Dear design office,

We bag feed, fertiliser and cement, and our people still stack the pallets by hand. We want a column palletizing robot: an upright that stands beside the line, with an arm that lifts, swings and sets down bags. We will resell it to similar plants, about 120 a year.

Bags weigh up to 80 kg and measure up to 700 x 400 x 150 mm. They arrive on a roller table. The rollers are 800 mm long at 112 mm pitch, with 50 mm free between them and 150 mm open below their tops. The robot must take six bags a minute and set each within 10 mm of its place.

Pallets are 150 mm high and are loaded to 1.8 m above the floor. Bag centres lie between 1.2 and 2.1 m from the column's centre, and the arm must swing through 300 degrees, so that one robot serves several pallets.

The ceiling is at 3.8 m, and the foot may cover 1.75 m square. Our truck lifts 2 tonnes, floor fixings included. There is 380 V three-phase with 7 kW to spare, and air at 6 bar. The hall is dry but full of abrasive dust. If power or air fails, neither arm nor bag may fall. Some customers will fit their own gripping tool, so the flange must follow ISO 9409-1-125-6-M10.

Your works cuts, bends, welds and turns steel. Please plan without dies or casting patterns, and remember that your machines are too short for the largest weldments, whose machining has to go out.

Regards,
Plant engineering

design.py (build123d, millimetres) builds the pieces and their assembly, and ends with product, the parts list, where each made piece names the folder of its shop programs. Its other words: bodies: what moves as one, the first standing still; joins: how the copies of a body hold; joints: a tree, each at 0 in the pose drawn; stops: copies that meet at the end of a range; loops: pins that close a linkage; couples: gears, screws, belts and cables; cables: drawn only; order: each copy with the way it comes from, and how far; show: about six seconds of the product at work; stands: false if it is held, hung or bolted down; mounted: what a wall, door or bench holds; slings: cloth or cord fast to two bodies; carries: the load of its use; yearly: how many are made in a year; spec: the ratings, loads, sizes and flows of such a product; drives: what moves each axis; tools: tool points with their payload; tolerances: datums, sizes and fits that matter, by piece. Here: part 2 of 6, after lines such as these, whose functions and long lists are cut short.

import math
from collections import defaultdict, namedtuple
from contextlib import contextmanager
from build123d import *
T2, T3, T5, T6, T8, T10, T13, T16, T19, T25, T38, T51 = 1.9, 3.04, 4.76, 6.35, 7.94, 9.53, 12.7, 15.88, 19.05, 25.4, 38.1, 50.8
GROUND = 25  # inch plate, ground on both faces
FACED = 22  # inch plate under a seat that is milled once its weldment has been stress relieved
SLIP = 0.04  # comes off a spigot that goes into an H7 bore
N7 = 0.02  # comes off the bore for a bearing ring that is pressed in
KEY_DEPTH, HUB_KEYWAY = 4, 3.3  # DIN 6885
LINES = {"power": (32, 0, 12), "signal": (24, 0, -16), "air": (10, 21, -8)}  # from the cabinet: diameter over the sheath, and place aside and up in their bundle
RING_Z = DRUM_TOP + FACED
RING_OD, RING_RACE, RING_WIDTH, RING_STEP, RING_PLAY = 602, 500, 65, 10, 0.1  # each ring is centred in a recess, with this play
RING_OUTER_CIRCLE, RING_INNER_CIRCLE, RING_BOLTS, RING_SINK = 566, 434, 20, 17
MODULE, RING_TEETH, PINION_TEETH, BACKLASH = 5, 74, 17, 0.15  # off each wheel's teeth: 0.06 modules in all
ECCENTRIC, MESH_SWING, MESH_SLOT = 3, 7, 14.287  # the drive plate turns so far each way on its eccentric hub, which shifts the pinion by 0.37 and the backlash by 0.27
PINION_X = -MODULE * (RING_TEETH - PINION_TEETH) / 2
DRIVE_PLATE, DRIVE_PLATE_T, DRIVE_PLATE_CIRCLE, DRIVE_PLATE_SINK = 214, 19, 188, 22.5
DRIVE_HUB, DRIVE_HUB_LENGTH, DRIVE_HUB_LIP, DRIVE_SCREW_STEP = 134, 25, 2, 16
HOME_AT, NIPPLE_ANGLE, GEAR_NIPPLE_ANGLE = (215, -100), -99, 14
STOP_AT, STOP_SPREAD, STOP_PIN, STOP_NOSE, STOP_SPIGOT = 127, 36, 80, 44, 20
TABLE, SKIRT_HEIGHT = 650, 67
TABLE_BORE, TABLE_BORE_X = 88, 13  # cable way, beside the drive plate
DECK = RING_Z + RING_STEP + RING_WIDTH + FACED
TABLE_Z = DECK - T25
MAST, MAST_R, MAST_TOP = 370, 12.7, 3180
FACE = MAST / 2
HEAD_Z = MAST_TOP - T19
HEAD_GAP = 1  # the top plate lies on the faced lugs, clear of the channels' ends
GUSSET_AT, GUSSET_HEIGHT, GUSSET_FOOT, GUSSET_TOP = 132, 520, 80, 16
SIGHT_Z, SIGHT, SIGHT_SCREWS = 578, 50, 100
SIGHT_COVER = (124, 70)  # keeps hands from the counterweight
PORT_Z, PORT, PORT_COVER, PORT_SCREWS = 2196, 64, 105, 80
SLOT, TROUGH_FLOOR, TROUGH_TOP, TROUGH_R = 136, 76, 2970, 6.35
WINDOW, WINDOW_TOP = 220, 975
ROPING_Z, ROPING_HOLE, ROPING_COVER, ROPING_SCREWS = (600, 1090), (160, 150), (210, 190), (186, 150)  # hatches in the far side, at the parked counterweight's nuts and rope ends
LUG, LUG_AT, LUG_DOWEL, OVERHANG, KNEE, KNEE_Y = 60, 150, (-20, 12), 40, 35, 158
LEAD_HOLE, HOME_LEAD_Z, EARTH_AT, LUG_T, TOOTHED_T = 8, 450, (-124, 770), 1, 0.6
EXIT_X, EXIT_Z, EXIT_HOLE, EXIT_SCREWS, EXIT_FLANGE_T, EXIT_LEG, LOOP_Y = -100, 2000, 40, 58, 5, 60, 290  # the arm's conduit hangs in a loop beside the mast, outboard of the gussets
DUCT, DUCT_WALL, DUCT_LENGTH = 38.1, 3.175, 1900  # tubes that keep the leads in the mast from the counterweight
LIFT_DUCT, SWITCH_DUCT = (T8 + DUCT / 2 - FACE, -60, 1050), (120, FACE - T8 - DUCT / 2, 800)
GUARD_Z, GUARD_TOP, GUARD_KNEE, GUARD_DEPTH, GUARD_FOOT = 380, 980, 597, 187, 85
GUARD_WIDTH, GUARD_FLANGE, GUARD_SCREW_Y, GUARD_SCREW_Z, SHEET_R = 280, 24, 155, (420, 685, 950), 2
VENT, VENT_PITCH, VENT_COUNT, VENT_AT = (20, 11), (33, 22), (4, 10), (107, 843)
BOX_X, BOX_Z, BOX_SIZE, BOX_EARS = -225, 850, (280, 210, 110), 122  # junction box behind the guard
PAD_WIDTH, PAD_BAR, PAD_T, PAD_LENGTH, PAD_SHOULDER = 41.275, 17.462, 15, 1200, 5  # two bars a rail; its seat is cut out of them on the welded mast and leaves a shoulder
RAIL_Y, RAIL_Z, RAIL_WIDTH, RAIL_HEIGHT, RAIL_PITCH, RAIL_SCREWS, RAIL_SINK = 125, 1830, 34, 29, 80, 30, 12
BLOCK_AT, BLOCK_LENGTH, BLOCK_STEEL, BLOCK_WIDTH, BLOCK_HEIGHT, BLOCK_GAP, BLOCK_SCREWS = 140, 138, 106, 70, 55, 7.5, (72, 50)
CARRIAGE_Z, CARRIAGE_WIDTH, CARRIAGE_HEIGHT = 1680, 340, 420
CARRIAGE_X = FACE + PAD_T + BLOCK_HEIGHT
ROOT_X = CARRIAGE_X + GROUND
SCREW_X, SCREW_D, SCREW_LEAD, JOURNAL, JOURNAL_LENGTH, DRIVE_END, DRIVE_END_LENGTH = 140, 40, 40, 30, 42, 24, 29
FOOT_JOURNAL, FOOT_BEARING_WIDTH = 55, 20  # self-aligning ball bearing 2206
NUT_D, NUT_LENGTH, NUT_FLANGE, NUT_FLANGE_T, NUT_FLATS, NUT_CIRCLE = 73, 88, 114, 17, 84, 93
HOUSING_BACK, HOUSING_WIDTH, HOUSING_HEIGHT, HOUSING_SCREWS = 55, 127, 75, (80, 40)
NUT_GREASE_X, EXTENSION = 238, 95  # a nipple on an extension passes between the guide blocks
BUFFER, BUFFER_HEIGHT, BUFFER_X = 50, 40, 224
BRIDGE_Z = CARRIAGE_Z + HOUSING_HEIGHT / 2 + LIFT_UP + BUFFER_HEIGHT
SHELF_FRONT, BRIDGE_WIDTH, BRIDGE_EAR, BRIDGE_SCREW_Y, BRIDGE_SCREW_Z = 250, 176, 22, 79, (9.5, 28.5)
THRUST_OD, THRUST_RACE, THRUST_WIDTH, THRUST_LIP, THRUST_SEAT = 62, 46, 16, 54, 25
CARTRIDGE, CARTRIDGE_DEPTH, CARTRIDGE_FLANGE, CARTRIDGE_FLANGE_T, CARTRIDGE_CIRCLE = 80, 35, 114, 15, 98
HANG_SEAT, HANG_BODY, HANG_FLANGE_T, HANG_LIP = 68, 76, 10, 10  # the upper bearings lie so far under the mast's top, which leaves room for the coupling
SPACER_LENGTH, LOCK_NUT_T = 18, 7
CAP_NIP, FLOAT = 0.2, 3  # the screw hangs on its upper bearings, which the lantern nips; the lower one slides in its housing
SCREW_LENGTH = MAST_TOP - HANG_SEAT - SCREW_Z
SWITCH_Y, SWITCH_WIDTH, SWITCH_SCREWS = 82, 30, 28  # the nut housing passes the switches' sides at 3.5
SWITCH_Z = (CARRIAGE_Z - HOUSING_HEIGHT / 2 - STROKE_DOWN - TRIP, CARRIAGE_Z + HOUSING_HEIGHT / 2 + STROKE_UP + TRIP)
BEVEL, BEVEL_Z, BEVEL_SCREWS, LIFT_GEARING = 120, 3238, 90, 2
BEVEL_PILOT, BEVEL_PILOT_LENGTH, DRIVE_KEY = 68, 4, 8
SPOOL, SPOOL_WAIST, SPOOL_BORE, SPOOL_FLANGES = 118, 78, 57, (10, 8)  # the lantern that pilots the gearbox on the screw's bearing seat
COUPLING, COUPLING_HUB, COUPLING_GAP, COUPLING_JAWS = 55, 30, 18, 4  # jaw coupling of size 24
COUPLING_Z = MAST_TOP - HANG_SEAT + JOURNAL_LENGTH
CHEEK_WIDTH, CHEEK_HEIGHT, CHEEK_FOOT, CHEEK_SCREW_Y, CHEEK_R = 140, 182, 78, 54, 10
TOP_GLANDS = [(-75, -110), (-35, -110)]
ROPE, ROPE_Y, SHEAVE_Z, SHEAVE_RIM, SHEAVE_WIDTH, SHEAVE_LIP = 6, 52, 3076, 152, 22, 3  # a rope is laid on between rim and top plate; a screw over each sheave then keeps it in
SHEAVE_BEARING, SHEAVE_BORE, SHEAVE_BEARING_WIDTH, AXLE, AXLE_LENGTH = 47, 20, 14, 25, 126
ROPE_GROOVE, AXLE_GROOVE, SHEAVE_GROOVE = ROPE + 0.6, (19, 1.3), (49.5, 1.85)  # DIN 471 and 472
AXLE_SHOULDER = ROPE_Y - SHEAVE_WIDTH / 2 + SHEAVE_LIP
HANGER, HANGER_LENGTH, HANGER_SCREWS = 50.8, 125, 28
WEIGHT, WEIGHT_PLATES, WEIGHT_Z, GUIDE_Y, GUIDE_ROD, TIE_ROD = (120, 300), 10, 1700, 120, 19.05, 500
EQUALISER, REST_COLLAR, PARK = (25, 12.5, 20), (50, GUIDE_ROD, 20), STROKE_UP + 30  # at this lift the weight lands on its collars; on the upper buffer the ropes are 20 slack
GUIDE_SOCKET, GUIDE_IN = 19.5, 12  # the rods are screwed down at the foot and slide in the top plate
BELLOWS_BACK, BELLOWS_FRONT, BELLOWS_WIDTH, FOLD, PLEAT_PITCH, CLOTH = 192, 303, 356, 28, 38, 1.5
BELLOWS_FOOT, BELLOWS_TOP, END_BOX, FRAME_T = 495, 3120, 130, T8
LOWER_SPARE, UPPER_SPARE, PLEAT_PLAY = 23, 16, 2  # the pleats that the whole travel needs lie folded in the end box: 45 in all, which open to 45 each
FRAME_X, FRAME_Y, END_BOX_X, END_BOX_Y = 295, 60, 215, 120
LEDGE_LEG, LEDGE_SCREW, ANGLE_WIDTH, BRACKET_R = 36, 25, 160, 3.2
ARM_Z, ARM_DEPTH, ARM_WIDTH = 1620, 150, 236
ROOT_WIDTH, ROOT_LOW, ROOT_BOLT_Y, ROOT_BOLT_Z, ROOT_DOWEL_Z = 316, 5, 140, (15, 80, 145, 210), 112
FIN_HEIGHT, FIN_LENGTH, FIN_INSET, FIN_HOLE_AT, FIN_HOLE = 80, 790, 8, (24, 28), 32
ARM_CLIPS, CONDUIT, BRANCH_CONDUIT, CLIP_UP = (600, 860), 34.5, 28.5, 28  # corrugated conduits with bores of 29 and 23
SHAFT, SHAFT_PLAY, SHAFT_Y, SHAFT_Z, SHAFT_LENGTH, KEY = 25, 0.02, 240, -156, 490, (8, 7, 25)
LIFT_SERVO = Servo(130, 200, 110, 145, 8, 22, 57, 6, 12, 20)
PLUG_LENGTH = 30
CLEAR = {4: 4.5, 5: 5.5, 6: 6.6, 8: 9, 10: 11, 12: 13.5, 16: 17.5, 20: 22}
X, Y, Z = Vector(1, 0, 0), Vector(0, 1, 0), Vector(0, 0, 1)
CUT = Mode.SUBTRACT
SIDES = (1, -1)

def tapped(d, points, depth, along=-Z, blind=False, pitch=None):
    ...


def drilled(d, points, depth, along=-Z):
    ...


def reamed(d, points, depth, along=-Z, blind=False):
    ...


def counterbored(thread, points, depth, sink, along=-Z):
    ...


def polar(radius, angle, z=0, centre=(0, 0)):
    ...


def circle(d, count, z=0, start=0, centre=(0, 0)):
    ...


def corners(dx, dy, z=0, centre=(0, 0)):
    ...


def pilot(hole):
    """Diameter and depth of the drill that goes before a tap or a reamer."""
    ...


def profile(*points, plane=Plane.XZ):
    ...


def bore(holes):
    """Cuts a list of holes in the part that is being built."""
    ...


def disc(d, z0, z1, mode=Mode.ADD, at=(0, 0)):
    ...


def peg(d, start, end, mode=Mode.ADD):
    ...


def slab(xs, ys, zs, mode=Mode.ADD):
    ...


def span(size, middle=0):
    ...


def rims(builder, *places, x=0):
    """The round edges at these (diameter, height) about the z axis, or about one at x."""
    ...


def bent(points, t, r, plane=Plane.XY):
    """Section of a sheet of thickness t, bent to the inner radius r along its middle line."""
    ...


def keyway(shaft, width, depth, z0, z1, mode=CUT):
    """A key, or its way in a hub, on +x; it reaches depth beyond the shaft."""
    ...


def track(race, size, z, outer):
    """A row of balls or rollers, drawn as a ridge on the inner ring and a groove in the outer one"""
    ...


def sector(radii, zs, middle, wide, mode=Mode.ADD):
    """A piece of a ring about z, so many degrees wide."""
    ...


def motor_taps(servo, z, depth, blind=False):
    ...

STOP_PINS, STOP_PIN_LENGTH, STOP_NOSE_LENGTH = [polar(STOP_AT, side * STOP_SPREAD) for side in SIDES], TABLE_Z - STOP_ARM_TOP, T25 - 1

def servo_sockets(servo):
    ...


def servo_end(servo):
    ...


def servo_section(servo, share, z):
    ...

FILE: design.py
def make_servo_housing(servo):
    with BuildPart() as housing:
        with BuildSketch():
            RectangleRounded(servo.frame, servo.frame, servo.frame / 16)
        extrude(amount=servo.flange)
        extrude(servo_section(servo, 1, servo.flange), 0.78 * servo.length - servo.flange)
        disc(servo.spigot - SLIP, -3, 0)
        disc(servo.shaft + 4, -3, 0.78 * servo.length, CUT)
        disc(2 * servo.shaft + 0.2, 2, 0.76 * servo.length, CUT)  # bearing seats
        disc(0.84 * servo.frame, 0.12 * servo.length, 0.7 * servo.length, CUT)
        bore(drilled(CLEAR[servo.screw], circle(servo.circle, 4, servo.flange, 45), servo.flange) + servo_sockets(servo)[0])
    return housing.part


def make_servo_cover(servo):
    with BuildPart() as cover:
        extrude(servo_section(servo, 0.88, 0.78 * servo.length), 0.22 * servo.length)
        chamfer(cover.edges().group_by(Axis.Z)[-1], servo.frame / 30)
        disc(0.72 * servo.frame, 0.78 * servo.length, servo.length - 3, CUT)
        bore(servo_sockets(servo)[1])
    return cover.part


def make_servo_stator(servo):
    with BuildPart() as stator:
        disc(0.84 * servo.frame, 0.22 * servo.length, 0.6 * servo.length)
        disc(0.76 * servo.frame, 0.14 * servo.length, 0.68 * servo.length)  # end windings
        disc(0.5 * servo.frame + 1.5, 0, servo.length, CUT)
    return stator.part


def make_servo_rotor(servo):
    with BuildPart() as rotor:
        disc(servo.shaft, -servo.reach, 0.92 * servo.length)
        chamfer(rims(rotor, (servo.shaft, -servo.reach)), 0.8)
        keyway(servo.shaft, servo.key, 2, 2 - servo.reach, -0.3 * servo.reach, Mode.ADD)
        disc(2 * servo.shaft, 2.1, 0.11 * servo.length)  # bearings
        disc(2 * servo.shaft, 0.71 * servo.length, 0.76 * servo.length - 0.1)
        disc(0.5 * servo.frame, 0.22 * servo.length, 0.6 * servo.length)  # magnets
        disc(0.45 * servo.frame, 0.91 * servo.length, 0.92 * servo.length)  # code disc
        bore(servo_end(servo))
    return rotor.part


def make_servo_encoder(servo):
    with BuildPart() as board:
        disc(0.72 * servo.frame, 0.945 * servo.length, 0.945 * servo.length + 1.6)
        slab(span(8, servo.frame / 6), span(8), (0.945 * servo.length - 2, 0.945 * servo.length))
    return board.part


def make_servo_brake(servo):
    with BuildPart() as brake:
        disc(0.7 * servo.frame, 0.78 * servo.length, 0.9 * servo.length)
        disc(servo.shaft + 0.4, 0, servo.length, CUT)
    return brake.part


def make_plug(thread):
    with BuildPart() as plug:
        disc(thread, -4, 0)
        disc(thread + 6, 0, 0.6 * PLUG_LENGTH)
        disc(thread + 1, 0, PLUG_LENGTH)
        chamfer(rims(plug, (thread + 6, 0.6 * PLUG_LENGTH), (thread + 1, PLUG_LENGTH)), 1.5)
    return plug.part


# ---------------------------------------------------------------- turntable and mast

TABLE_DRIVE_TAPS = tapped(12, [polar(DRIVE_PLATE_CIRCLE / 2, side * 90 + k * DRIVE_SCREW_STEP, T25, (PINION_X, ECCENTRIC)) for side in SIDES for k in (-1, 0, 1)], T25)
TABLE_HOME_TAP = tapped(12, [(*HOME_AT, T25)], T25, pitch=1)
TABLE_NIPPLE_TAP = tapped(8, [polar(MODULE * RING_TEETH / 2, GEAR_NIPPLE_ANGLE, T25)], T25, pitch=1)  # greases the teeth as the mast turns over them
TABLE_ACCESS_TAPS = tapped(24, [(0, side * RING_INNER_CIRCLE / 2, T25) for side in SIDES], T25, pitch=1.5)  # a key reaches the inner ring's screws through these
TABLE_TAPS = TABLE_DRIVE_TAPS + TABLE_HOME_TAP + TABLE_NIPPLE_TAP + TABLE_ACCESS_TAPS
TABLE_STOP_HOLES = drilled(STOP_SPIGOT, [(x, y, T25) for x, y, _ in STOP_PINS], T25)
TABLE_ROD_HOLES = drilled(CLEAR[8], [(0, side * GUIDE_Y, T25) for side in SIDES], T25)
TABLE_RING_HOLES = drilled(CLEAR[16], circle(RING_OUTER_CIRCLE, RING_BOLTS, T25), FACED)
TABLE_SEAT_BORE = RING_RACE - 4


def turntable_blank(stock=0):
    with BuildPart() as table:
        with BuildSketch():
            Circle(TABLE / 2)
            with Locations((TABLE_BORE_X, 0)):
                Circle(TABLE_BORE / 2, mode=CUT)
            with Locations((PINION_X, ECCENTRIC)):
                Circle(DRIVE_HUB / 2 - stock, mode=CUT)
        extrude(amount=T25)
    return table.part


def make_turntable():
    with BuildPart() as table:
        add(turntable_blank())
        with BuildSketch():  # the outer ring's seat
            Circle(RING_OD / 2)
            Circle(TABLE_SEAT_BORE / 2, mode=CUT)
        extrude(amount=T25 - FACED, mode=CUT)
        bore(TABLE_TAPS + TABLE_STOP_HOLES + TABLE_ROD_HOLES + TABLE_RING_HOLES)
    return table.part


SKIRT_HOLES = drilled(16, [(TABLE / 2, 0, RING_Z + RING_STEP + RING_WIDTH / 2 - TABLE_Z + SKIRT_HEIGHT)], T6 + 1, -X)  # for the grease gun


def make_skirt():
    with BuildPart() as skirt:
        disc(TABLE, 0, SKIRT_HEIGHT)
        disc(TABLE - 2 * T6, 0, SKIRT_HEIGHT, CUT)
        bore(SKIRT_HOLES)
    return skirt.part


def back_taps(side):
    """Tapped holes in the back wall: for the guard, and for the junction box."""
    return (tapped(6, [(-FACE, side * GUARD_SCREW_Y, z - DECK) for z in GUARD_SCREW_Z], T8, X),
            tapped(6, [(-FACE, side * BOX_EARS, BOX_Z + BOX_SIZE[2] / 2 - DECK)], T8, X))


def front_taps(side):
    """Tapped holes in the front wall: for the stop bridge, and for the two bellows ledges."""
    return (tapped(8, [(FACE, side * BRIDGE_SCREW_Y, BRIDGE_Z + z - DECK) for z in BRIDGE_SCREW_Z], T8, -X),
            tapped(6, [(FACE, side * END_BOX_Y, z - DECK) for z in (BELLOWS_FOOT + LEDGE_SCREW, BELLOWS_TOP - LEDGE_SCREW)], T8, -X))


PORT_TAPS = tapped(4, [(x, -FACE, PORT_Z - DECK + z) for x, z, _ in corners(PORT_SCREWS, PORT_SCREWS)], T8, Y)
SIGHT_HOLES = drilled(CLEAR[6], [(side * SIGHT_SCREWS / 2, -FACE, SIGHT_Z - DECK) for side in SIDES], T8, Y)
SWITCH_TAPS = tapped(4, [(FACE, SWITCH_Y, z + side * SWITCH_SCREWS / 2 - DECK) for z in SWITCH_Z for side in SIDES], T8, -X)
EARTH_TAP = tapped(5, [(-FACE, EARTH_AT[0], EARTH_AT[1] - DECK)], T8, X)
EXIT_TAPS = tapped(5, [(x, FACE, z) for x, z, _ in corners(EXIT_SCREWS, EXIT_SCREWS, centre=(EXIT_X, EXIT_Z - DECK))], T8, -Y)
ROPING_TAPS = tapped(6, [(x, FACE, z) for middle in ROPING_Z for x, z, _ in corners(*ROPING_SCREWS, centre=(0, middle - DECK))], T8, -Y)
NEAR_HALF_HOLES = sum(back_taps(-1) + front_taps(-1), []) + PORT_TAPS + SIGHT_HOLES + EARTH_TAP + drilled(LEAD_HOLE, [(FACE, HOME_AT[1], HOME_LEAD_Z - DECK)], T8, -X)
FAR_HALF_HOLES = sum(back_taps(1) + front_taps(1), []) + SWITCH_TAPS + EXIT_TAPS + ROPING_TAPS + drilled(LEAD_HOLE, [(FACE, SWITCH_Y, z - DECK) for z in SWITCH_Z], T8, -X)


def mast_half(side):
    middle = FACE - T8 / 2
    with BuildPart() as half:
        extrude(bent([(middle, side * SLOT / 2), (middle, side * middle), (-middle, side * middle), (-middle, 0)], T8, MAST_R), HEAD_Z - HEAD_GAP - DECK, dir=Z)
        slab((-FACE, T8 - FACE), span(WINDOW), (0, WINDOW_TOP - DECK), CUT)
    return half.part


def make_near_mast_half():
    with BuildPart() as half:
        add(mast_half(-1))
        peg(SIGHT, (0, 0, SIGHT_Z - DECK), (0, -FACE, SIGHT_Z - DECK), CUT)
        peg(PORT + 6, (0, 0, PORT_Z - DECK), (0, -FACE, PORT_Z - DECK), CUT)
        bore(NEAR_HALF_HOLES)
    return half.part


def make_far_mast_half():
    with BuildPart() as half:
        add(mast_half(1))
        peg(EXIT_HOLE, (EXIT_X, 0, EXIT_Z - DECK), (EXIT_X, FACE, EXIT_Z - DECK), CUT)
        with BuildSketch(Plane.XZ.offset(-FACE)):
            with Locations([(0, z - DECK) for z in ROPING_Z]):
                RectangleRounded(*ROPING_HOLE, 30)
        extrude(amount=T8, mode=CUT)
        bore(FAR_HALF_HOLES)
    return half.part


def make_roping_cover():
    with BuildPart() as cover:
        with BuildSketch():
            RectangleRounded(*ROPING_COVER, 14)
            with GridLocations(*ROPING_SCREWS, 2, 2):
                Circle(CLEAR[6] / 2, mode=CUT)
        extrude(amount=T3)
    return cover.part


def make_trough():
    y, floor = SLOT / 2 + T5 / 2, TROUGH_FLOOR - T5 / 2
    with BuildPart() as trough:
        extrude(bent([(FACE - T8, y), (floor, y), (floor, -y), (FACE - T8, -y)], T5, TROUGH_R), TROUGH_TOP - DECK, dir=Z)
    return trough.part


def make_cable_duct():
    with BuildPart() as duct:
        disc(DUCT, 0, DUCT_LENGTH)
        disc(DUCT - 2 * DUCT_WALL, 0, DUCT_LENGTH, CUT)
    return duct.part


def make_gusset():
    with BuildPart() as gusset:
        with BuildSketch():
            Polygon((0, 0), (GUSSET_FOOT, 0), (GUSSET_FOOT, 16), (GUSSET_TOP, GUSSET_HEIGHT), (0, GUSSET_HEIGHT), align=None)
        extrude(amount=T16)
    return gusset.part


RAIL_HOLES_X = [RAIL_PITCH * (k - (RAIL_SCREWS - 1) / 2) for k in range(RAIL_SCREWS)]
PAD_HOLES = tapped(8, [(x - PAD_LENGTH / 2, 0, PAD_T) for x in RAIL_HOLES_X if x > 0], PAD_T)
PAD_Y = (-RAIL_WIDTH / 2 - PAD_SHOULDER, PAD_WIDTH - RAIL_WIDTH / 2 - PAD_SHOULDER)


def make_rail_pad():
    with BuildPart() as pad:
        slab(span(PAD_LENGTH), PAD_Y, (0, PAD_BAR))
        slab(span(PAD_LENGTH), (-RAIL_WIDTH / 2, PAD_WIDTH), (PAD_T, PAD_BAR), CUT)
        bore(PAD_HOLES)
    return pad.part


LUG_TAP = tapped(12, [(0, 0, FACED)], FACED)
LUG_HOLES = LUG_TAP + reamed(10, [(*LUG_DOWEL, FACED)], FACED)


def make_top_lug():
    wall = FACE - T8 - LUG_AT
    with BuildPart() as lug:
        with BuildSketch() as outline:
            with Locations((wall - LUG / 2, wall - LUG / 2)):
                Rectangle(LUG, LUG)
            chamfer([outline.vertices().sort_by_distance((s * LUG, s * LUG, 0))[0] for s in SIDES], MAST_R + 1)
        extrude(amount=FACED)
        bore(LUG_HOLES)
    return lug.part


def cartridge_taps(z, along, centre=(0, 0)):
    return tapped(8, circle(CARTRIDGE_CIRCLE, 4, z, 45, centre), T19, along)


SHELF_TAPS = cartridge_taps(0, Z)
SHELF_HOLES = SHELF_TAPS + tapped(10, [(BUFFER_X - SCREW_X, 0, T19)], T19)


def make_bearing_shelf():
    with BuildPart() as shelf:
        with BuildSketch() as outline:
            with Locations((TROUGH_FLOOR - SCREW_X, 0)):
                Rectangle(SHELF_FRONT - TROUGH_FLOOR, SLOT, align=(Align.MIN, Align.CENTER))
            chamfer(outline.vertices(), TROUGH_R + 2)
            Circle(CARTRIDGE / 2 + 1, mode=CUT)  # the housing is tightened with the carriage run down to it, so the rails place it
        extrude(amount=T19)
        bore(SHELF_HOLES)
    return shelf.part


BRIDGE_HOLES = tapped(10, [(BUFFER_X - FACE, 0, 0)], 19, Z, True) + drilled(CLEAR[8], [(BRIDGE_EAR, side * BRIDGE_SCREW_Y, z) for side in SIDES for z in BRIDGE_SCREW_Z], BRIDGE_EAR, -X)


def make_stop_bridge():
    edge = [(0, BRIDGE_WIDTH / 2), (BRIDGE_EAR, BRIDGE_WIDTH / 2), (BRIDGE_EAR, BRIDGE_SCREW_Y - 14), (SHELF_FRONT - FACE, BUFFER / 2 + 5)]
    with BuildPart() as bridge:
        with BuildSketch():
            Polygon(*[(x, -y) for x, y in edge], *edge[::-1], align=None)
        extrude(amount=T38)
        bore(BRIDGE_HOLES)
    return bridge.part


TOP_CARTRIDGE_TAPS = cartridge_taps(T19, -Z, (SCREW_X, 0))
TOP_CHEEK_TAPS = tapped(10, corners(BEVEL_SCREWS, BEVEL + 2 * CHEEK_SCREW_Y, T19, (SCREW_X, 0)), T19)
TOP_ROD_HOLES = drilled(GUIDE_SOCKET, [(0, side * GUIDE_Y, T19) for side in SIDES], T19)
TOP_KEEPER_TAPS = tapped(8, [(SCREW_X / 2, side * ROPE_Y, T19) for side in SIDES], T19)
TOP_DOWELS = reamed(10, [(side * (LUG_AT + LUG_DOWEL[0]), side * (LUG_AT + LUG_DOWEL[1]), T19) for side in SIDES], T19)
TOP_HOLES = (TOP_CARTRIDGE_TAPS + TOP_CHEEK_TAPS + TOP_ROD_HOLES + TOP_KEEPER_TAPS + TOP_DOWELS + drilled(CLEAR[12], corners(2 * LUG_AT, 2 * LUG_AT, T19), T19)
             + drilled(CLEAR[10], [(SCREW_X / 2, side * HANGER_SCREWS / 2, T19) for side in SIDES], T19) + tapped(20, [(*at, T19) for at in TOP_GLANDS], T19, pitch=1.5))


def top_blank(stock=0):
    with BuildPart() as plate:
        with BuildSketch():
            with Locations((OVERHANG / 2, 0)):
                RectangleRounded(MAST + OVERHANG, MAST, MAST_R + T8)
            with Locations((SCREW_X, 0)):
                Circle(CARTRIDGE / 2 - stock, mode=CUT)  # H7 for the bearing housing
        extrude(amount=T19)
    return plate.part


def make_top_plate():
    with BuildPart() as plate:
        add(top_blank())
        bore(TOP_HOLES)
    return plate.part


def make_top_knee():
    with BuildPart() as knee:
        with BuildSketch():
            Polygon((0, 0), (0, -KNEE), (4, -KNEE), (KNEE - 4, -4), (KNEE - 4, 0), align=None)
        extrude(amount=T8, dir=Z)
    return knee.part


SIGHT_TAPS = tapped(6, [(side * SIGHT_SCREWS / 2, 0, 0) for side in SIDES], T8, Z)


def make_sight_cover():
    with BuildPart() as cover:
        with BuildSketch():
            RectangleRounded(*SIGHT_COVER, 6)
        extrude(amount=T8)
        bore(SIGHT_TAPS)
    return cover.part


def make_port_cover():
    with BuildPart() as cover:
        with BuildSketch():
            RectangleRounded(PORT_COVER, PORT_COVER, 14)
            Circle(PORT / 2, mode=CUT)
            with GridLocations(PORT_SCREWS, PORT_SCREWS, 2, 2):
                Circle(CLEAR[4] / 2, mode=CUT)
        extrude(amount=T3)
    return cover.part


def make_port_plug():
    with BuildPart() as plug:
        disc(PORT + 12, 0, 10)
        fillet(rims(plug, (PORT + 12, 10)), 5)
        r = PORT / 2
        revolve(profile((0, 0), (r - 0.3, 0), (r - 0.3, -T3 - 0.1), (r + 0.5, -T3 - 0.1), (r - 0.8, -T3 - 4), (0, -T3 - 4)), Axis.Z)  # skirt with a barb
        disc(PORT - 3.6, -T3 - 4, 7, CUT)
    return plug.part


GUARD_HEIGHT = GUARD_TOP - GUARD_Z
GUARD_GAP = 0.3  # at the corner seams


def make_guard():
    """x runs out from the mast's back wall, z up from the guard's lower edge."""
    y, back, knee = GUARD_WIDTH / 2 - T2 / 2, GUARD_DEPTH - T2 / 2, GUARD_KNEE - GUARD_Z
    zone, top = SHEET_R + T2, GUARD_HEIGHT - T2 - GUARD_GAP
    hat = [(T2 / 2, GUARD_WIDTH / 2 + GUARD_FLANGE), (T2 / 2, y), (back, y)]
    with BuildPart() as guard:
        extrude(bent(hat + [(x, -v) for x, v in hat[::-1]], T2, SHEET_R), top, dir=Z)
        extrude(profile((GUARD_FOOT, 0), (GUARD_DEPTH + 1, 0), (GUARD_DEPTH + 1, knee + zone), (GUARD_DEPTH - zone - 1, knee + zone), (GUARD_DEPTH - zone - 1, knee - zone)), GUARD_WIDTH, both=True, mode=CUT)
        slab((GUARD_DEPTH - zone - 1, GUARD_DEPTH), span(GUARD_WIDTH), (GUARD_HEIGHT - 2 * zone, GUARD_HEIGHT), CUT)  # corner relief
        extrude(bent([(GUARD_FOOT, T2), (back, knee), (back, GUARD_HEIGHT - T2 / 2), (1, GUARD_HEIGHT - T2 / 2)], T2, SHEET_R, Plane.XZ), GUARD_WIDTH / 2 - zone, both=True)
        with BuildSketch(Plane.XZ):
            with Locations((VENT_AT[0], VENT_AT[1] - GUARD_Z)):
                with GridLocations(*VENT_PITCH, *VENT_COUNT):
                    SlotOverall(*VENT)
        extrude(amount=GUARD_WIDTH, both=True, mode=CUT)
        bore(drilled(CLEAR[6], [(0, side * GUARD_SCREW_Y, z - GUARD_Z) for side in SIDES for z in GUARD_SCREW_Z], T2, X))
    return guard.part


# Ways into the junction box: x and y on the mast, and the cable's diameter
# The screened cables come into the bay of 178 between the two rows of terminals
BOX_TOP = {"lift power": (LIFT_DUCT[0], -72, 14), "lift encoder": (LIFT_DUCT[0], -48, 8), "arm": (-154, 60, CONDUIT)}
BOX_BOTTOM = {"power": (-186, 83, LINES["power"][0]), "signal": (-200, -84, LINES["signal"][0]), "air": (-152, -86, LINES["air"][0]), "home": (-124, -90, 5), "low switch": (-116, 92, 5),
              "high switch": (-134, 92, 5), "slew power": (-295, 30, 14), "slew encoder": (-275, -30, 8), "earth": (-240, -88, 4)}
TERMINAL_ROW, TERMINAL_WAYS, TERMINAL_PITCH = (48, 30), 36, 5.2


def make_junction_box():
    deep, wide, high = BOX_SIZE
    with BuildPart() as box:
        slab(span(deep), span(wide), (0, high))
        slab((-FACE - BOX_X - 3, -FACE - BOX_X), span(2 * BOX_EARS + 18), span(30, high / 2))
        for ways, z, way in ((BOX_TOP, high, 1), (BOX_BOTTOM, 0, -1)):
            for x, y, d in ways.values():  # glands
                disc(d + 8, z, z + way * 12, at=(x - BOX_X, y))
                disc(d + 0.5, z - way * 4, z + way * 12, CUT, (x - BOX_X, y))
        slab(span(deep - 6), span(wide - 6), (3, high - 3), CUT)
        bore(drilled(CLEAR[6], [(-FACE - BOX_X, side * BOX_EARS, high / 2) for side in SIDES], 3, -X))
    return box.part


def make_terminals():
    """One row, on the wall at +x; that for power and that for signals face each other."""
    wall, (wide, high) = BOX_SIZE[0] / 2 - 3, TERMINAL_ROW
    with BuildPart() as row:
        slab((wall - wide, wall), span(TERMINAL_WAYS * TERMINAL_PITCH), span(high, BOX_SIZE[2] / 2))
        with BuildSketch():
            with Locations((wall - wide, 0)):
                with GridLocations(0, TERMINAL_PITCH, 1, TERMINAL_WAYS - 1):
                    Rectangle(8, 1)
        extrude(amount=BOX_SIZE[2], mode=CUT)
    return row.part


def make_home_switch():
    with BuildPart() as switch:
        disc(12, -T25 - 2, 30)
        disc(9, 30, 40)
    return switch.part


def make_limit_switch():
    with BuildPart() as switch:
        slab(span(SWITCH_SCREWS + 12), span(SWITCH_WIDTH), (0, 18))
        fillet(switch.edges().filter_by(Axis.Z), 2)
        bore(drilled(CLEAR[4], [(side * SWITCH_SCREWS / 2, 0, 18) for side in SIDES], 18))
    return switch.part


def make_grease_nipple(thread):
    with BuildPart() as nipple:
        extrude(hexagon(thread + 1, 0), 3)
        revolve(profile((0, -5.5), (thread / 2, -5.5), (thread / 2, 0), (2.4, 3), (2.4, 6), (3.25, 7.5), (2, 10), (0, 10)), Axis.Z)
    return nipple.part


EXTENSION_TAP = tapped(8, [(0, 0, EXTENSION)], 8, pitch=1)


def make_nipple_extension():
    with BuildPart() as extension:
        extrude(hexagon(12, 0), EXTENSION)
        disc(8, -7, 0)
        disc(3, -7, EXTENSION, CUT)
        bore(EXTENSION_TAP)
    return extension.part


SCREW_PLUGS = {10: (8, 14, 3, 5), 24: (14, 29, 4, 12)}  # DIN 908: length, collar, its height, and key


def make_screw_plug(thread):
    length, collar, high, key = SCREW_PLUGS[thread]
    with BuildPart() as plug:
        disc(thread, -length, 0)
        disc(collar, 0, high)
        extrude(hexagon(key, high), -high - 2, mode=CUT)
    return plug.part


def make_gland(thread, cable):
    with BuildPart() as gland:
        with BuildSketch():
            RegularPolygon(0.6 * thread, 6, major_radius=False)
        extrude(amount=6)
        disc(thread, -10, 0)
        disc(1.15 * thread, 6, 24)
        fillet(rims(gland, (1.15 * thread, 24)), 3)
        disc(cable + 0.3, -10, 24, CUT)
    return gland.part


def make_conduit_gland():
    """A flanged elbow; the conduit leaves it along x."""
    out, body = LOOP_Y - FACE, CONDUIT + 11
    with BuildPart() as gland:
        with BuildSketch():
            RectangleRounded(EXIT_SCREWS + 16, EXIT_SCREWS + 16, 8)
        extrude(amount=EXIT_FLANGE_T)
        with BuildSketch():
            RectangleRounded(body + 2, body + 2, 8)
        extrude(amount=out + body / 2 + 1)
        chamfer(gland.edges().group_by(Axis.Z)[-1], 1)
        peg(body - 2, (0, 0, out), (EXIT_LEG, 0, out))
        disc(CONDUIT + 2, 0, out + CONDUIT / 2 + 1, CUT)
        peg(CONDUIT + 0.3, (0, 0, out), (EXIT_LEG, 0, out), CUT)
        bore(drilled(CLEAR[5], corners(EXIT_SCREWS, EXIT_SCREWS), EXIT_FLANGE_T, Z))
    return gland.part


def make_grommet(hole, plate, way, blind=False):
    with BuildPart() as grommet:
        disc(hole, 0, plate)
        disc(hole + min(5, 2 + hole / 12), -2, 0)
        disc(hole + min(5, 2 + hole / 12), plate, plate + 2)
        disc(way, -2, plate if blind else plate + 2, CUT)
    return grommet.part


def make_earth_lug():
    with BuildPart() as lug:
        disc(10, 0, LUG_T)
        slab((0, 12), span(6), (0, LUG_T))
        peg(6, (10, 0, 3), (22, 0, 3))
        disc(5.3, 0, LUG_T, CUT)
    return lug.part


def make_toothed_washer():
    with BuildPart() as washer:
        with BuildSketch():
            Circle(5)
            Circle(2.65, mode=CUT)
            with PolarLocations(5, 12):
                Rectangle(2.4, 0.8, mode=CUT)
        extrude(amount=TOOTHED_T)
    return washer.part


# ---------------------------------------------------------------- guides, ball screw and lift drive

def rail_section(play):
    side = [(RAIL_WIDTH / 2 + play, 0), (RAIL_WIDTH / 2 + play, 9), (12.5 + play, 13.5), (12.5 + play, 17), (RAIL_WIDTH / 2 + play, 21.5), (RAIL_WIDTH / 2 + play, 25), (13 + play, RAIL_HEIGHT + play)]
    return profile(*side, *[(-y, z) for y, z in side[::-1]], plane=Plane.YZ)


def make_rail():
    with BuildPart() as rail:
        extrude(rail_section(0), RAIL_PITCH * RAIL_SCREWS / 2, both=True)
        bore(counterbored(8, [(x, 0, RAIL_HEIGHT) for x in RAIL_HOLES_X], RAIL_HEIGHT, RAIL_SINK))
    return rail.part


BLOCK_TAPS = tapped(8, corners(*BLOCK_SCREWS, BLOCK_HEIGHT), 12)


def make_guide_block():
    with BuildPart() as block:
        slab(span(BLOCK_STEEL), span(BLOCK_WIDTH), (BLOCK_GAP, BLOCK_HEIGHT))
        chamfer(block.edges().filter_by(Axis.X), 1)
        extrude(rail_section(0.03), BLOCK_LENGTH, both=True, mode=CUT)
        bore(BLOCK_TAPS)
    return block.part


BLOCK_NIPPLE_TAP = tapped(6, [((BLOCK_STEEL + BLOCK_LENGTH) / 4, (BLOCK_WIDTH - 1) / 2, 42)], 7, -Y, pitch=0.75)


def make_block_seals():
    with BuildPart() as seals:
        for side in SIDES:  # end caps
            slab((side * BLOCK_STEEL / 2, side * BLOCK_LENGTH / 2), span(BLOCK_WIDTH - 1), (BLOCK_GAP, BLOCK_HEIGHT - 2))
        chamfer(seals.edges().filter_by(Axis.X), 3)
        slab(span(BLOCK_LENGTH), span(RAIL_WIDTH + 20), (BLOCK_GAP - 1.5, BLOCK_GAP))  # side seals
        extrude(rail_section(0.2), BLOCK_LENGTH, both=True, mode=CUT)
        bore(BLOCK_NIPPLE_TAP)
    return seals.part


ROOT_UP = ARM_Z - CARRIAGE_Z
CARRIAGE_ROOT_TAPS = tapped(12, [(side * ROOT_BOLT_Y, ROOT_UP + z, GROUND) for side in SIDES for z in ROOT_BOLT_Z], GROUND)
CARRIAGE_DOWELS = reamed(10, [(side * ROOT_BOLT_Y, ROOT_UP + ROOT_DOWEL_Z, GROUND) for side in SIDES], GROUND)
CARRIAGE_HEAD_TAPS, CARRIAGE_FOOT_TAPS = (tapped(5, [(side * FRAME_Y, end * (CARRIAGE_HEIGHT / 2 - LEDGE_SCREW), GROUND) for side in SIDES], 12, blind=True) for end in SIDES)
CARRIAGE_SUNK = (counterbored(8, [p for block in corners(2 * RAIL_Y, 2 * BLOCK_AT) for p in corners(*BLOCK_SCREWS[::-1], GROUND, block)], GROUND, 10)
                 + counterbored(12, corners(*HOUSING_SCREWS, GROUND), GROUND, 13))


def make_carriage():
    with BuildPart() as carriage:
        with BuildSketch():
            RectangleRounded(CARRIAGE_WIDTH, CARRIAGE_HEIGHT, 6)
        extrude(amount=GROUND)
        bore(CARRIAGE_SUNK + CARRIAGE_ROOT_TAPS + CARRIAGE_DOWELS + CARRIAGE_HEAD_TAPS + CARRIAGE_FOOT_TAPS)
    return carriage.part


NUT_SCREWS = [polar(NUT_CIRCLE / 2, a) for a in (30, 150, 210, 330)]
HOUSING_NUT_TAPS = tapped(10, [(x, y, HOUSING_HEIGHT) for x, y, _ in NUT_SCREWS], 20, blind=True)
HOUSING_ROPE_TAPS = tapped(10, [(0, side * ROPE_Y, HOUSING_HEIGHT) for side in SIDES], 20, blind=True)
HOUSING_FRONT_TAPS = tapped(12, [(CARRIAGE_X - SCREW_X, y, z) for y, z, _ in corners(*HOUSING_SCREWS, centre=(0, HOUSING_HEIGHT / 2))], 22, -X, True)
# Grease goes in at the side and on to the nut through a cross drilling, whose mouth a set screw shuts
HOUSING_NIPPLE_TAP = tapped(8, [(NUT_GREASE_X - SCREW_X, -HOUSING_WIDTH / 2, HOUSING_HEIGHT / 2)], 10, Y, True, 1)
HOUSING_PLUG_TAP = tapped(10, [(CARRIAGE_X - SCREW_X, 0, HOUSING_HEIGHT / 2)], 13, -X, True)
GREASE_WAYS = [drilled(pilot(tap)[0], [tap.at], depth, tap.along)[0] for tap, depth in zip(HOUSING_NIPPLE_TAP + HOUSING_PLUG_TAP, (HOUSING_WIDTH / 2, CARRIAGE_X - SCREW_X - NUT_D / 2 + 1))]


def make_nut_housing():
    with BuildPart() as housing:
        slab((-HOUSING_BACK, CARRIAGE_X - SCREW_X), span(HOUSING_WIDTH), (0, HOUSING_HEIGHT))
        disc(NUT_D, 0, HOUSING_HEIGHT, CUT)
        chamfer(rims(housing, (NUT_D, HOUSING_HEIGHT)), 1)
        bore(HOUSING_NUT_TAPS + HOUSING_ROPE_TAPS + HOUSING_FRONT_TAPS + HOUSING_NIPPLE_TAP + HOUSING_PLUG_TAP)
        for way in GREASE_WAYS:
            bore([way])
    return housing.part


def make_ball_screw():
    top = SCREW_LENGTH + JOURNAL_LENGTH
    with BuildPart() as screw:
        disc(SCREW_D, 0, SCREW_LENGTH)  # the ball track is left plain
        disc(JOURNAL, -FOOT_JOURNAL, top)
        disc(DRIVE_END, top, top + DRIVE_END_LENGTH)
        chamfer(rims(screw, (JOURNAL, -FOOT_JOURNAL), (JOURNAL, top), (DRIVE_END, top + DRIVE_END_LENGTH)), 1)
        with BuildSketch(Plane.YZ.offset(DRIVE_END / 2 - KEY_DEPTH)):
            with Locations((0, top + DRIVE_END_LENGTH / 2)):
                SlotOverall(KEY[2], DRIVE_KEY, rotation=90)
        extrude(amount=KEY[1], mode=CUT)
    return screw.part


def make_ball_nut():
    with BuildPart() as nut:
        with BuildSketch():
            Circle(NUT_FLANGE / 2)
            Rectangle(NUT_FLANGE, NUT_FLATS, mode=Mode.INTERSECT)
        extrude(amount=NUT_FLANGE_T)
        disc(NUT_D - SLIP, NUT_FLANGE_T - NUT_LENGTH, 0)
        disc(SCREW_D + 0.1, -NUT_LENGTH, NUT_LENGTH, CUT)
        bore(drilled(CLEAR[10], NUT_SCREWS, NUT_FLANGE_T, Z))
        peg(4, (0, 0, -HOUSING_HEIGHT / 2), (NUT_D, 0, -HOUSING_HEIGHT / 2), CUT)  # grease hole
    return nut.part


def make_inner_ring(hole, race, width, ball):
    with BuildPart() as ring:
        disc(race - 0.4, 0, width)
        track(race, ball, width / 2, False)
        disc(hole, 0, width, CUT)
    return ring.part


def make_outer_ring(outside, race, width, ball):
    with BuildPart() as ring:
        disc(outside, 0, width)
        chamfer(ring.edges().filter_by(GeomType.CIRCLE), 0.5)
        disc(race + 0.4, 0, width, CUT)
        track(race, ball, width / 2, True)
    return ring.part


CARTRIDGE_HOLES = drilled(CLEAR[8], circle(CARTRIDGE_CIRCLE, 4, CARTRIDGE_FLANGE_T, 45), CARTRIDGE_FLANGE_T)

def make_bearing_housing():
    with BuildPart() as housing:
        disc(CARTRIDGE_FLANGE, 0, CARTRIDGE_FLANGE_T)
        disc(CARTRIDGE - SLIP, -CARTRIDGE_DEPTH, 0)
        disc(THRUST_LIP, -CARTRIDGE_DEPTH, 0, CUT)
        disc(THRUST_OD, -THRUST_SEAT, CARTRIDGE_FLANGE_T, CUT)  # H7 for a 2206
        chamfer(rims(housing, (THRUST_OD, CARTRIDGE_FLANGE_T), (CARTRIDGE - SLIP, -CARTRIDGE_DEPTH), (CARTRIDGE_FLANGE, 0), (CARTRIDGE_FLANGE, CARTRIDGE_FLANGE_T)), 1)
        bore(CARTRIDGE_HOLES)
    return housing.part


THRUST_HOLES = drilled(CLEAR[8], circle(CARTRIDGE_CIRCLE, 4, HANG_FLANGE_T, 45), HANG_FLANGE_T)


def make_thrust_housing():
    foot = -HANG_SEAT - HANG_LIP
    with BuildPart() as housing:
        disc(CARTRIDGE_FLANGE, 0, HANG_FLANGE_T)
        disc(CARTRIDGE - SLIP, -T19, 0)
        disc(HANG_BODY, foot, 0)
        disc(THRUST_LIP, foot, 0, CUT)
        disc(THRUST_OD, -HANG_SEAT, HANG_FLANGE_T, CUT)  # H7 for two 7206, and for the lantern's spigot
        chamfer(rims(housing, (THRUST_OD, HANG_FLANGE_T), (CARTRIDGE - SLIP, -T19), (HANG_BODY, foot), (CARTRIDGE_FLANGE, 0), (CARTRIDGE_FLANGE, HANG_FLANGE_T)), 1)
        bore(THRUST_HOLES)
    return housing.part


SPOOL_Z = HANG_FLANGE_T + CAP_NIP
SPOOL_HEIGHT, SPOOL_SPIGOT = BEVEL_Z - MAST_TOP - SPOOL_Z, SPOOL_Z + HANG_SEAT - 2 * THRUST_WIDTH
SPOOL_HOLES = (drilled(CLEAR[8], circle(CARTRIDGE_CIRCLE, 4, 0, 45), SPOOL_FLANGES[0], Z) + drilled(CLEAR[8], circle(CARTRIDGE_CIRCLE, 4, SPOOL_HEIGHT), SPOOL_FLANGES[1])
               + drilled(14, circle(CARTRIDGE_CIRCLE, 4, SPOOL_HEIGHT, 45), SPOOL_FLANGES[1]))  # the last pass the lower flange's screws


def make_lift_lantern():
    """Its spigot lies in the bearings' own seat and nips them; its top centres and squares the gearbox."""
    with BuildPart() as lantern:
        disc(SPOOL, 0, SPOOL_FLANGES[0])
        disc(SPOOL_WAIST, 0, SPOOL_HEIGHT)
        disc(SPOOL, SPOOL_HEIGHT - SPOOL_FLANGES[1], SPOOL_HEIGHT)
        disc(THRUST_OD - SLIP, -SPOOL_SPIGOT, 0)
        disc(SPOOL_BORE, -SPOOL_SPIGOT, SPOOL_HEIGHT, CUT)
        disc(BEVEL_PILOT, SPOOL_HEIGHT - BEVEL_PILOT_LENGTH - 0.5, SPOOL_HEIGHT, CUT)
        chamfer(rims(lantern, (THRUST_OD - SLIP, -SPOOL_SPIGOT), (BEVEL_PILOT, SPOOL_HEIGHT), (SPOOL, 0), (SPOOL, SPOOL_HEIGHT)), 0.5)
        bore(SPOOL_HOLES)
    return lantern.part


def coupling_jaws(z0, z1, side=1, mode=Mode.ADD):
    step = 360 / COUPLING_JAWS
    for k in range(COUPLING_JAWS):
        sector((0.3 * COUPLING, COUPLING / 2), (z0, z1), (k + side / 4) * step, step / 3, mode)


def make_coupling_hub():
    with BuildPart() as hub:
        disc(COUPLING, 0, COUPLING_HUB)
        coupling_jaws(COUPLING_HUB, COUPLING_HUB + COUPLING_GAP - 2)
        disc(DRIVE_END, 0, COUPLING_HUB, CUT)
        keyway(DRIVE_END, DRIVE_KEY, HUB_KEYWAY, 0, COUPLING_HUB)
    return hub.part


def make_coupling_spider():
    with BuildPart() as spider:
        disc(COUPLING - 1, 0, COUPLING_GAP)
        disc(DRIVE_END + 1, 0, COUPLING_GAP, CUT)
        for side in SIDES:
            coupling_jaws(0, COUPLING_GAP, side, CUT)
    return spider.part


def make_bearing_spacer():
    with BuildPart() as spacer:
        disc(SCREW_D, 0, SPACER_LENGTH)
        disc(JOURNAL + 0.2, 0, SPACER_LENGTH, CUT)
        chamfer(spacer.edges().filter_by(GeomType.CIRCLE), 0.5)
    return spacer.part


def make_lock_nut():
    with BuildPart() as nut:
        with BuildSketch():
            Circle(22.5)
            Circle(JOURNAL / 2, mode=CUT)
            with PolarLocations(22.5, 4):
                Rectangle(4, 5, mode=CUT)
        extrude(amount=LOCK_NUT_T)
    return nut.part


def make_buffer():
    with BuildPart() as buffer:
        disc(BUFFER, 2, BUFFER_HEIGHT)
        fillet(rims(buffer, (BUFFER, BUFFER_HEIGHT)), 4)
    return buffer.part


def make_buffer_stud():
    with BuildPart() as stud:
        disc(BUFFER, 0, 2)
        disc(10, -16, 0)
    return stud.part


BEVEL_TAPS = [tapped(10, [(x, side * BEVEL / 2, z) for x, z, _ in corners(BEVEL_SCREWS, BEVEL_SCREWS, centre=(0, BEVEL / 2))], 16, -Y * side) for side in SIDES]
LANTERN = SCREW_X - BEVEL / 2
LANTERN_TAPS = motor_taps(LIFT_SERVO, LANTERN, 15)
BEVEL_FOOT_TAPS = tapped(8, circle(CARTRIDGE_CIRCLE, 4), 14, Z)
BEVEL_SHOULDER = COUPLING_Z + 2 * COUPLING_HUB + COUPLING_GAP - BEVEL_Z


def make_bevel_case():
    with BuildPart() as case:
        slab(span(BEVEL), span(BEVEL), (0, BEVEL))
        chamfer(case.edges(), 2)
        disc(98, 20, 100, CUT)
        disc(68.2, 5, BEVEL - 5, CUT)  # output bearings
        disc(BEVEL_PILOT - SLIP, -BEVEL_PILOT_LENGTH, 0)
        disc(41, -BEVEL_PILOT_LENGTH, 5, CUT)
        peg(52.2, (0, 0, BEVEL / 2), (-BEVEL / 2, 0, BEVEL / 2), CUT)
        bore(BEVEL_TAPS[0] + BEVEL_TAPS[1] + BEVEL_FOOT_TAPS)
    return case.part


def make_bevel_lantern():
    with BuildPart() as lantern:
        disc(114, 0, LANTERN - 15)
        with BuildSketch(Plane.XY.offset(LANTERN - 15)):
            RectangleRounded(LIFT_SERVO.frame, LIFT_SERVO.frame, 10)
        extrude(amount=15)
        disc(52.2, 0, 18, CUT)
        disc(44.2, 0, 24, CUT)
        disc(84, 24, LANTERN, CUT)
        disc(LIFT_SERVO.spigot, LANTERN - 5, LANTERN, CUT)
        peg(14, (0, 0, 45), (0, BEVEL, 45), CUT)  # to see the motor's key
        peg(14, (0, 0, 45), (0, -BEVEL, 45), CUT)
        bore(LANTERN_TAPS)
    return lantern.part


def make_bevel_output():
    with BuildPart() as wheel:
        disc(40, BEVEL_SHOULDER, BEVEL - 5.1)
        disc(68, 5.1, 19)
        disc(68, 101, BEVEL - 5.1)
        revolve(profile((0, 28), (44, 28), (44, 37.5), (30, 44.5), (0, 44.5)), Axis.Z)  # the bevel wheel without its teeth
        end = BEVEL_SHOULDER - DRIVE_END_LENGTH
        disc(DRIVE_END, end, BEVEL_SHOULDER)
        chamfer(rims(wheel, (DRIVE_END, end)), 1)
        keyway(DRIVE_END, DRIVE_KEY, 3, end + 2, BEVEL_SHOULDER - 2, Mode.ADD)
    return wheel.part


def make_bevel_input():
    with BuildPart() as pinion:
        revolve(profile((0, -30), (15, -30), (22, -16), (22, -9), (26, -9), (26, 17.9), (22, 17.9), (22, 24.1), (28, 24.1), (28, LANTERN - 12), (0, LANTERN - 12)), Axis.Z)
        disc(LIFT_SERVO.shaft, LANTERN - LIFT_SERVO.reach - 2, LANTERN, CUT)
        keyway(LIFT_SERVO.shaft, LIFT_SERVO.key, 2.8, LANTERN - LIFT_SERVO.reach, LANTERN)
    return pinion.part


CHEEK_MIDDLE = BEVEL_Z + BEVEL / 2 - MAST_TOP


def make_gearbox_bracket():
    with BuildPart() as bracket:
        extrude(bent([(CHEEK_FOOT, T8 / 2), (T8 / 2, T8 / 2), (T8 / 2, CHEEK_HEIGHT)], T8, CHEEK_R, Plane.YZ), CHEEK_WIDTH / 2, both=True)
        bore(drilled(CLEAR[10], [(x, 0, z) for x, z, _ in corners(BEVEL_SCREWS, BEVEL_SCREWS, centre=(0, CHEEK_MIDDLE))], T8, Y))
        bore(drilled(CLEAR[10], [(side * BEVEL_SCREWS / 2, CHEEK_SCREW_Y, T8) for side in SIDES], T8))
    return bracket.part


def make_bracket_rib():
    foot, high, notch = CHEEK_FOOT - T8 - 12, CHEEK_HEIGHT - T8 - 4, CHEEK_R + 2
    with BuildPart() as rib:
        with BuildSketch():
            Polygon((notch, 0), (foot, 0), (foot, 8), (8, high), (0, high), (0, notch), align=None)
        extrude(amount=T8)
    return rib.part


# ---------------------------------------------------------------- counterweight

def make_weight_plate():
    with BuildPart() as plate:
        with BuildSketch():
            RectangleRounded(*WEIGHT, 6)
            with Locations([(0, side * (GUIDE_Y + 40)) for side in SIDES]):
                SlotCenterToCenter(80, 40, rotation=90, mode=CUT)
        extrude(amount=T38)
        bore(WEIGHT_HOLES)
    return plate.part


WEIGHT_HOLES = drilled(12.5, [(0, side * ROPE_Y, T38) for side in SIDES], T38)


def make_guide_plate():
    with BuildPart() as plate:
        with BuildSketch():
            RectangleRounded(*WEIGHT, 6)
            for y, d in ((GUIDE_Y, GUIDE_ROD + 0.5), (ROPE_Y, 12.5)):
                with Locations([(0, side * y) for side in SIDES]):
                    Circle(d / 2, mode=CUT)
        extrude(amount=T10)
    return plate.part


GUIDE_LENGTH, GUIDE_TIP = round(HEAD_Z - DECK + GUIDE_IN), 2
GUIDE_ROD_TAP = tapped(8, [(0, 0, 0)], 20, Z, True)


def make_guide_rod():
    with BuildPart() as rod:
        disc(GUIDE_ROD, 0, GUIDE_LENGTH)
        chamfer(rod.edges().filter_by(GeomType.CIRCLE), GUIDE_TIP)
        bore(GUIDE_ROD_TAP)
    return rod.part


def make_rest_collar():
    outside, hole, high = REST_COLLAR
    with BuildPart() as collar:
        disc(outside, -high, 0)
        chamfer(collar.edges().filter_by(GeomType.CIRCLE), 1)
        disc(hole, -high, 0, CUT)
        slab((0, outside), span(2), (-high, 0), CUT)  # the slit, without its screw
    return collar.part


TERMINAL_LENGTH = 60


def make_rope_stud():
    with BuildPart() as stud:
        disc(10, -16, 0)
        disc(14, 0, TERMINAL_LENGTH)
        chamfer(rims(stud, (14, TERMINAL_LENGTH)), 3)
    return stud.part


def make_rope_socket():
    with BuildPart() as socket:
        disc(19, 0, 28)
        disc(14, 0, TERMINAL_LENGTH)
        chamfer(rims(socket, (14, TERMINAL_LENGTH)), 3)
        disc(12, 0, 24, CUT)
    return socket.part


HANGER_TOP = HEAD_Z - SHEAVE_Z
HANGER_TAPS = tapped(10, [(0, side * HANGER_SCREWS / 2, HANGER_TOP) for side in SIDES], 20, blind=True)
HANGER_GRUB = tapped(8, [(HANGER / 2, 0, 0)], HANGER / 2, -X)
HANGER_HOLES = reamed(AXLE, [(0, HANGER / 2, 0)], HANGER, -Y) + HANGER_TAPS + HANGER_GRUB


def make_sheave_hanger():
    with BuildPart() as hanger:
        slab(span(HANGER), span(HANGER), (HANGER_TOP - HANGER_LENGTH, HANGER_TOP))
        bore(HANGER_HOLES)
    return hanger.part


CLIP_GROOVE = AXLE_SHOULDER + SHEAVE_BEARING_WIDTH


def make_sheave_axle():
    with BuildPart() as axle:
        disc(SHEAVE_BORE, *span(AXLE_LENGTH))
        disc(AXLE - SLIP, *span(2 * AXLE_SHOULDER))
        chamfer(rims(axle, *[(d, side * z) for side in SIDES for d, z in ((SHEAVE_BORE, AXLE_LENGTH / 2), (AXLE - SLIP, AXLE_SHOULDER))]), 0.5)
        for side in SIDES:
            disc(AXLE, side * CLIP_GROOVE, side * (CLIP_GROOVE + AXLE_GROOVE[1]), CUT)
            disc(AXLE_GROOVE[0], side * CLIP_GROOVE, side * (CLIP_GROOVE + AXLE_GROOVE[1]))
    return axle.part


def make_sheave():
    root, seat = SCREW_X / 2 - ROPE / 2, SHEAVE_LIP + SHEAVE_BEARING_WIDTH
    with BuildPart() as sheave:
        disc(SHEAVE_RIM, 0, SHEAVE_WIDTH)
        with BuildSketch(Plane.XZ):
            with Locations((root + SHEAVE_WIDTH / 2, SHEAVE_WIDTH / 2)):
                SlotOverall(SHEAVE_WIDTH, ROPE_GROOVE)
        revolve(axis=Axis.Z, mode=CUT)
        disc(SHEAVE_BEARING - 6, 0, SHEAVE_LIP, CUT)
        disc(SHEAVE_BEARING - N7, SHEAVE_LIP, SHEAVE_WIDTH, CUT)
        disc(SHEAVE_GROOVE[0], seat, seat + SHEAVE_GROOVE[1], CUT)
        chamfer(rims(sheave, (SHEAVE_BEARING - N7, SHEAVE_WIDTH), (SHEAVE_RIM, 0), (SHEAVE_RIM, SHEAVE_WIDTH)), 0.5)
    return sheave.part


def make_plain_ring(outside, hole, width):
    with BuildPart() as ring:
        disc(outside, 0, width)
        disc(hole, 0, width, CUT)
    return ring.part


def make_circlip(outside, hole, t):
    with BuildPart() as clip:
        disc(outside, 0, t)
        disc(hole, 0, t, CUT)
        slab((0, outside), span(hole / 6), (0, t), CUT)
    return clip.part


# ---------------------------------------------------------------- bellows: x and y as on the mast

def make_bellows(length, spare):
    stack = END_BOX - T3 - FRAME_T
    folds = 2 * round((length - stack) / PLEAT_PITCH)
    levels = [stack * k / (2 * spare) for k in range(2 * spare)] + [stack + (length - stack) * k / folds for k in range(folds + 1)]
    with BuildPart() as bellows:
        for k, z in enumerate(levels):
            front, y = (edge - PLEAT_PLAY - k % 2 * FOLD for edge in (BELLOWS_FRONT, BELLOWS_WIDTH / 2))
            with BuildSketch(Plane.XY.offset(z)):
                Polygon((BELLOWS_BACK, -y), (front, -y), (front, y), (BELLOWS_BACK, y), (BELLOWS_BACK, y - CLOTH), (front - CLOTH, y - CLOTH), (front - CLOTH, CLOTH - y), (BELLOWS_BACK, CLOTH - y), align=None)
        loft(ruled=True)
    return bellows.part


FRAME_FACE_TAPS = tapped(4, [(FRAME_X, side * FRAME_Y, FRAME_T) for side in SIDES], FRAME_T)
FRAME_EDGE_TAPS = (tapped(4, [(BELLOWS_FRONT, side * END_BOX_Y, FRAME_T / 2) for side in SIDES], 12, -X, True)
                   + [hole for side in SIDES for hole in tapped(4, [(END_BOX_X, side * BELLOWS_WIDTH / 2, FRAME_T / 2)], 12, -side * Y, True)])


def make_bellows_frame():
    with BuildPart() as frame:
        slab((BELLOWS_BACK, BELLOWS_FRONT), span(BELLOWS_WIDTH), (0, FRAME_T))
        fillet(frame.edges().filter_by(Axis.Z).group_by(Axis.X)[-1], SHEET_R)
        slab((BELLOWS_BACK, BELLOWS_FRONT - FOLD - 3), span(BELLOWS_WIDTH - 2 * FOLD - 6), (0, FRAME_T), CUT)
        bore(FRAME_FACE_TAPS + FRAME_EDGE_TAPS)
    return frame.part


def make_end_box():
    """z = 0 is the underside of the frame that it is screwed to."""
    x, y = BELLOWS_FRONT + T2 / 2, BELLOWS_WIDTH / 2 + T2 / 2
    with BuildPart() as box:
        extrude(bent([(BELLOWS_BACK, y), (x, y), (x, -y), (BELLOWS_BACK, -y)], T2, SHEET_R, Plane.XY.offset(-T3)), END_BOX, dir=Z)
        for tap in FRAME_EDGE_TAPS:
            bore(drilled(CLEAR[4], [tap.at], T2, -tap.along))
    return box.part


def make_bellows_ledge():
    with BuildPart() as ledge:
        extrude(bent([(BELLOWS_FRONT, -T3 / 2), (FACE + T3 / 2, -T3 / 2), (FACE + T3 / 2, LEDGE_LEG)], T3, BRACKET_R, Plane.XZ), BELLOWS_WIDTH / 2 - SHEET_R, both=True)
        bore(drilled(CLEAR[4], [(FRAME_X, side * FRAME_Y, 0) for side in SIDES], T3))
        bore(drilled(CLEAR[6], [(FACE, side * END_BOX_Y, LEDGE_SCREW) for side in SIDES], T3, X))
    return ledge.part


def make_bellows_angle():
    with BuildPart() as angle:
        extrude(bent([(BELLOWS_FRONT, T3 / 2), (ROOT_X + T3 / 2, T3 / 2), (ROOT_X + T3 / 2, LEDGE_LEG)], T3, BRACKET_R, Plane.XZ), ANGLE_WIDTH / 2, both=True)
        bore(drilled(CLEAR[4], [(FRAME_X, side * FRAME_Y, T3) for side in SIDES], T3))
        bore(drilled(CLEAR[5], [(ROOT_X, side * FRAME_Y, LEDGE_SCREW) for side in SIDES], T3, X))
    return angle.part


# ---------------------------------------------------------------- inner arm and elbow; its plates have the elbow axis as origin

ROOT_HOLES = (drilled(CLEAR[12], [(side * ROOT_BOLT_Y, z, FACED) for side in SIDES for z in ROOT_BOLT_Z], FACED)
              + reamed(10, [(side * ROOT_BOLT_Y, ROOT_DOWEL_Z, FACED) for side in SIDES], FACED))
ROOT_VENTS = drilled(CLEAR[8], corners(ARM_WIDTH - 60, ARM_DEPTH - 60, FACED, (0, ARM_DEPTH / 2)), FACED)  # they also take the clamps while the face is milled


def make_root_flange():
    with BuildPart() as flange:
        with BuildSketch():
            with Locations((0, -ROOT_LOW)):
                RectangleRounded(ROOT_WIDTH, ARM_DEPTH + FIN_HEIGHT + ROOT_LOW, 8, align=(Align.CENTER, Align.MIN))
        extrude(amount=FACED)
        bore(ROOT_HOLES + ROOT_VENTS)
    return flange.part
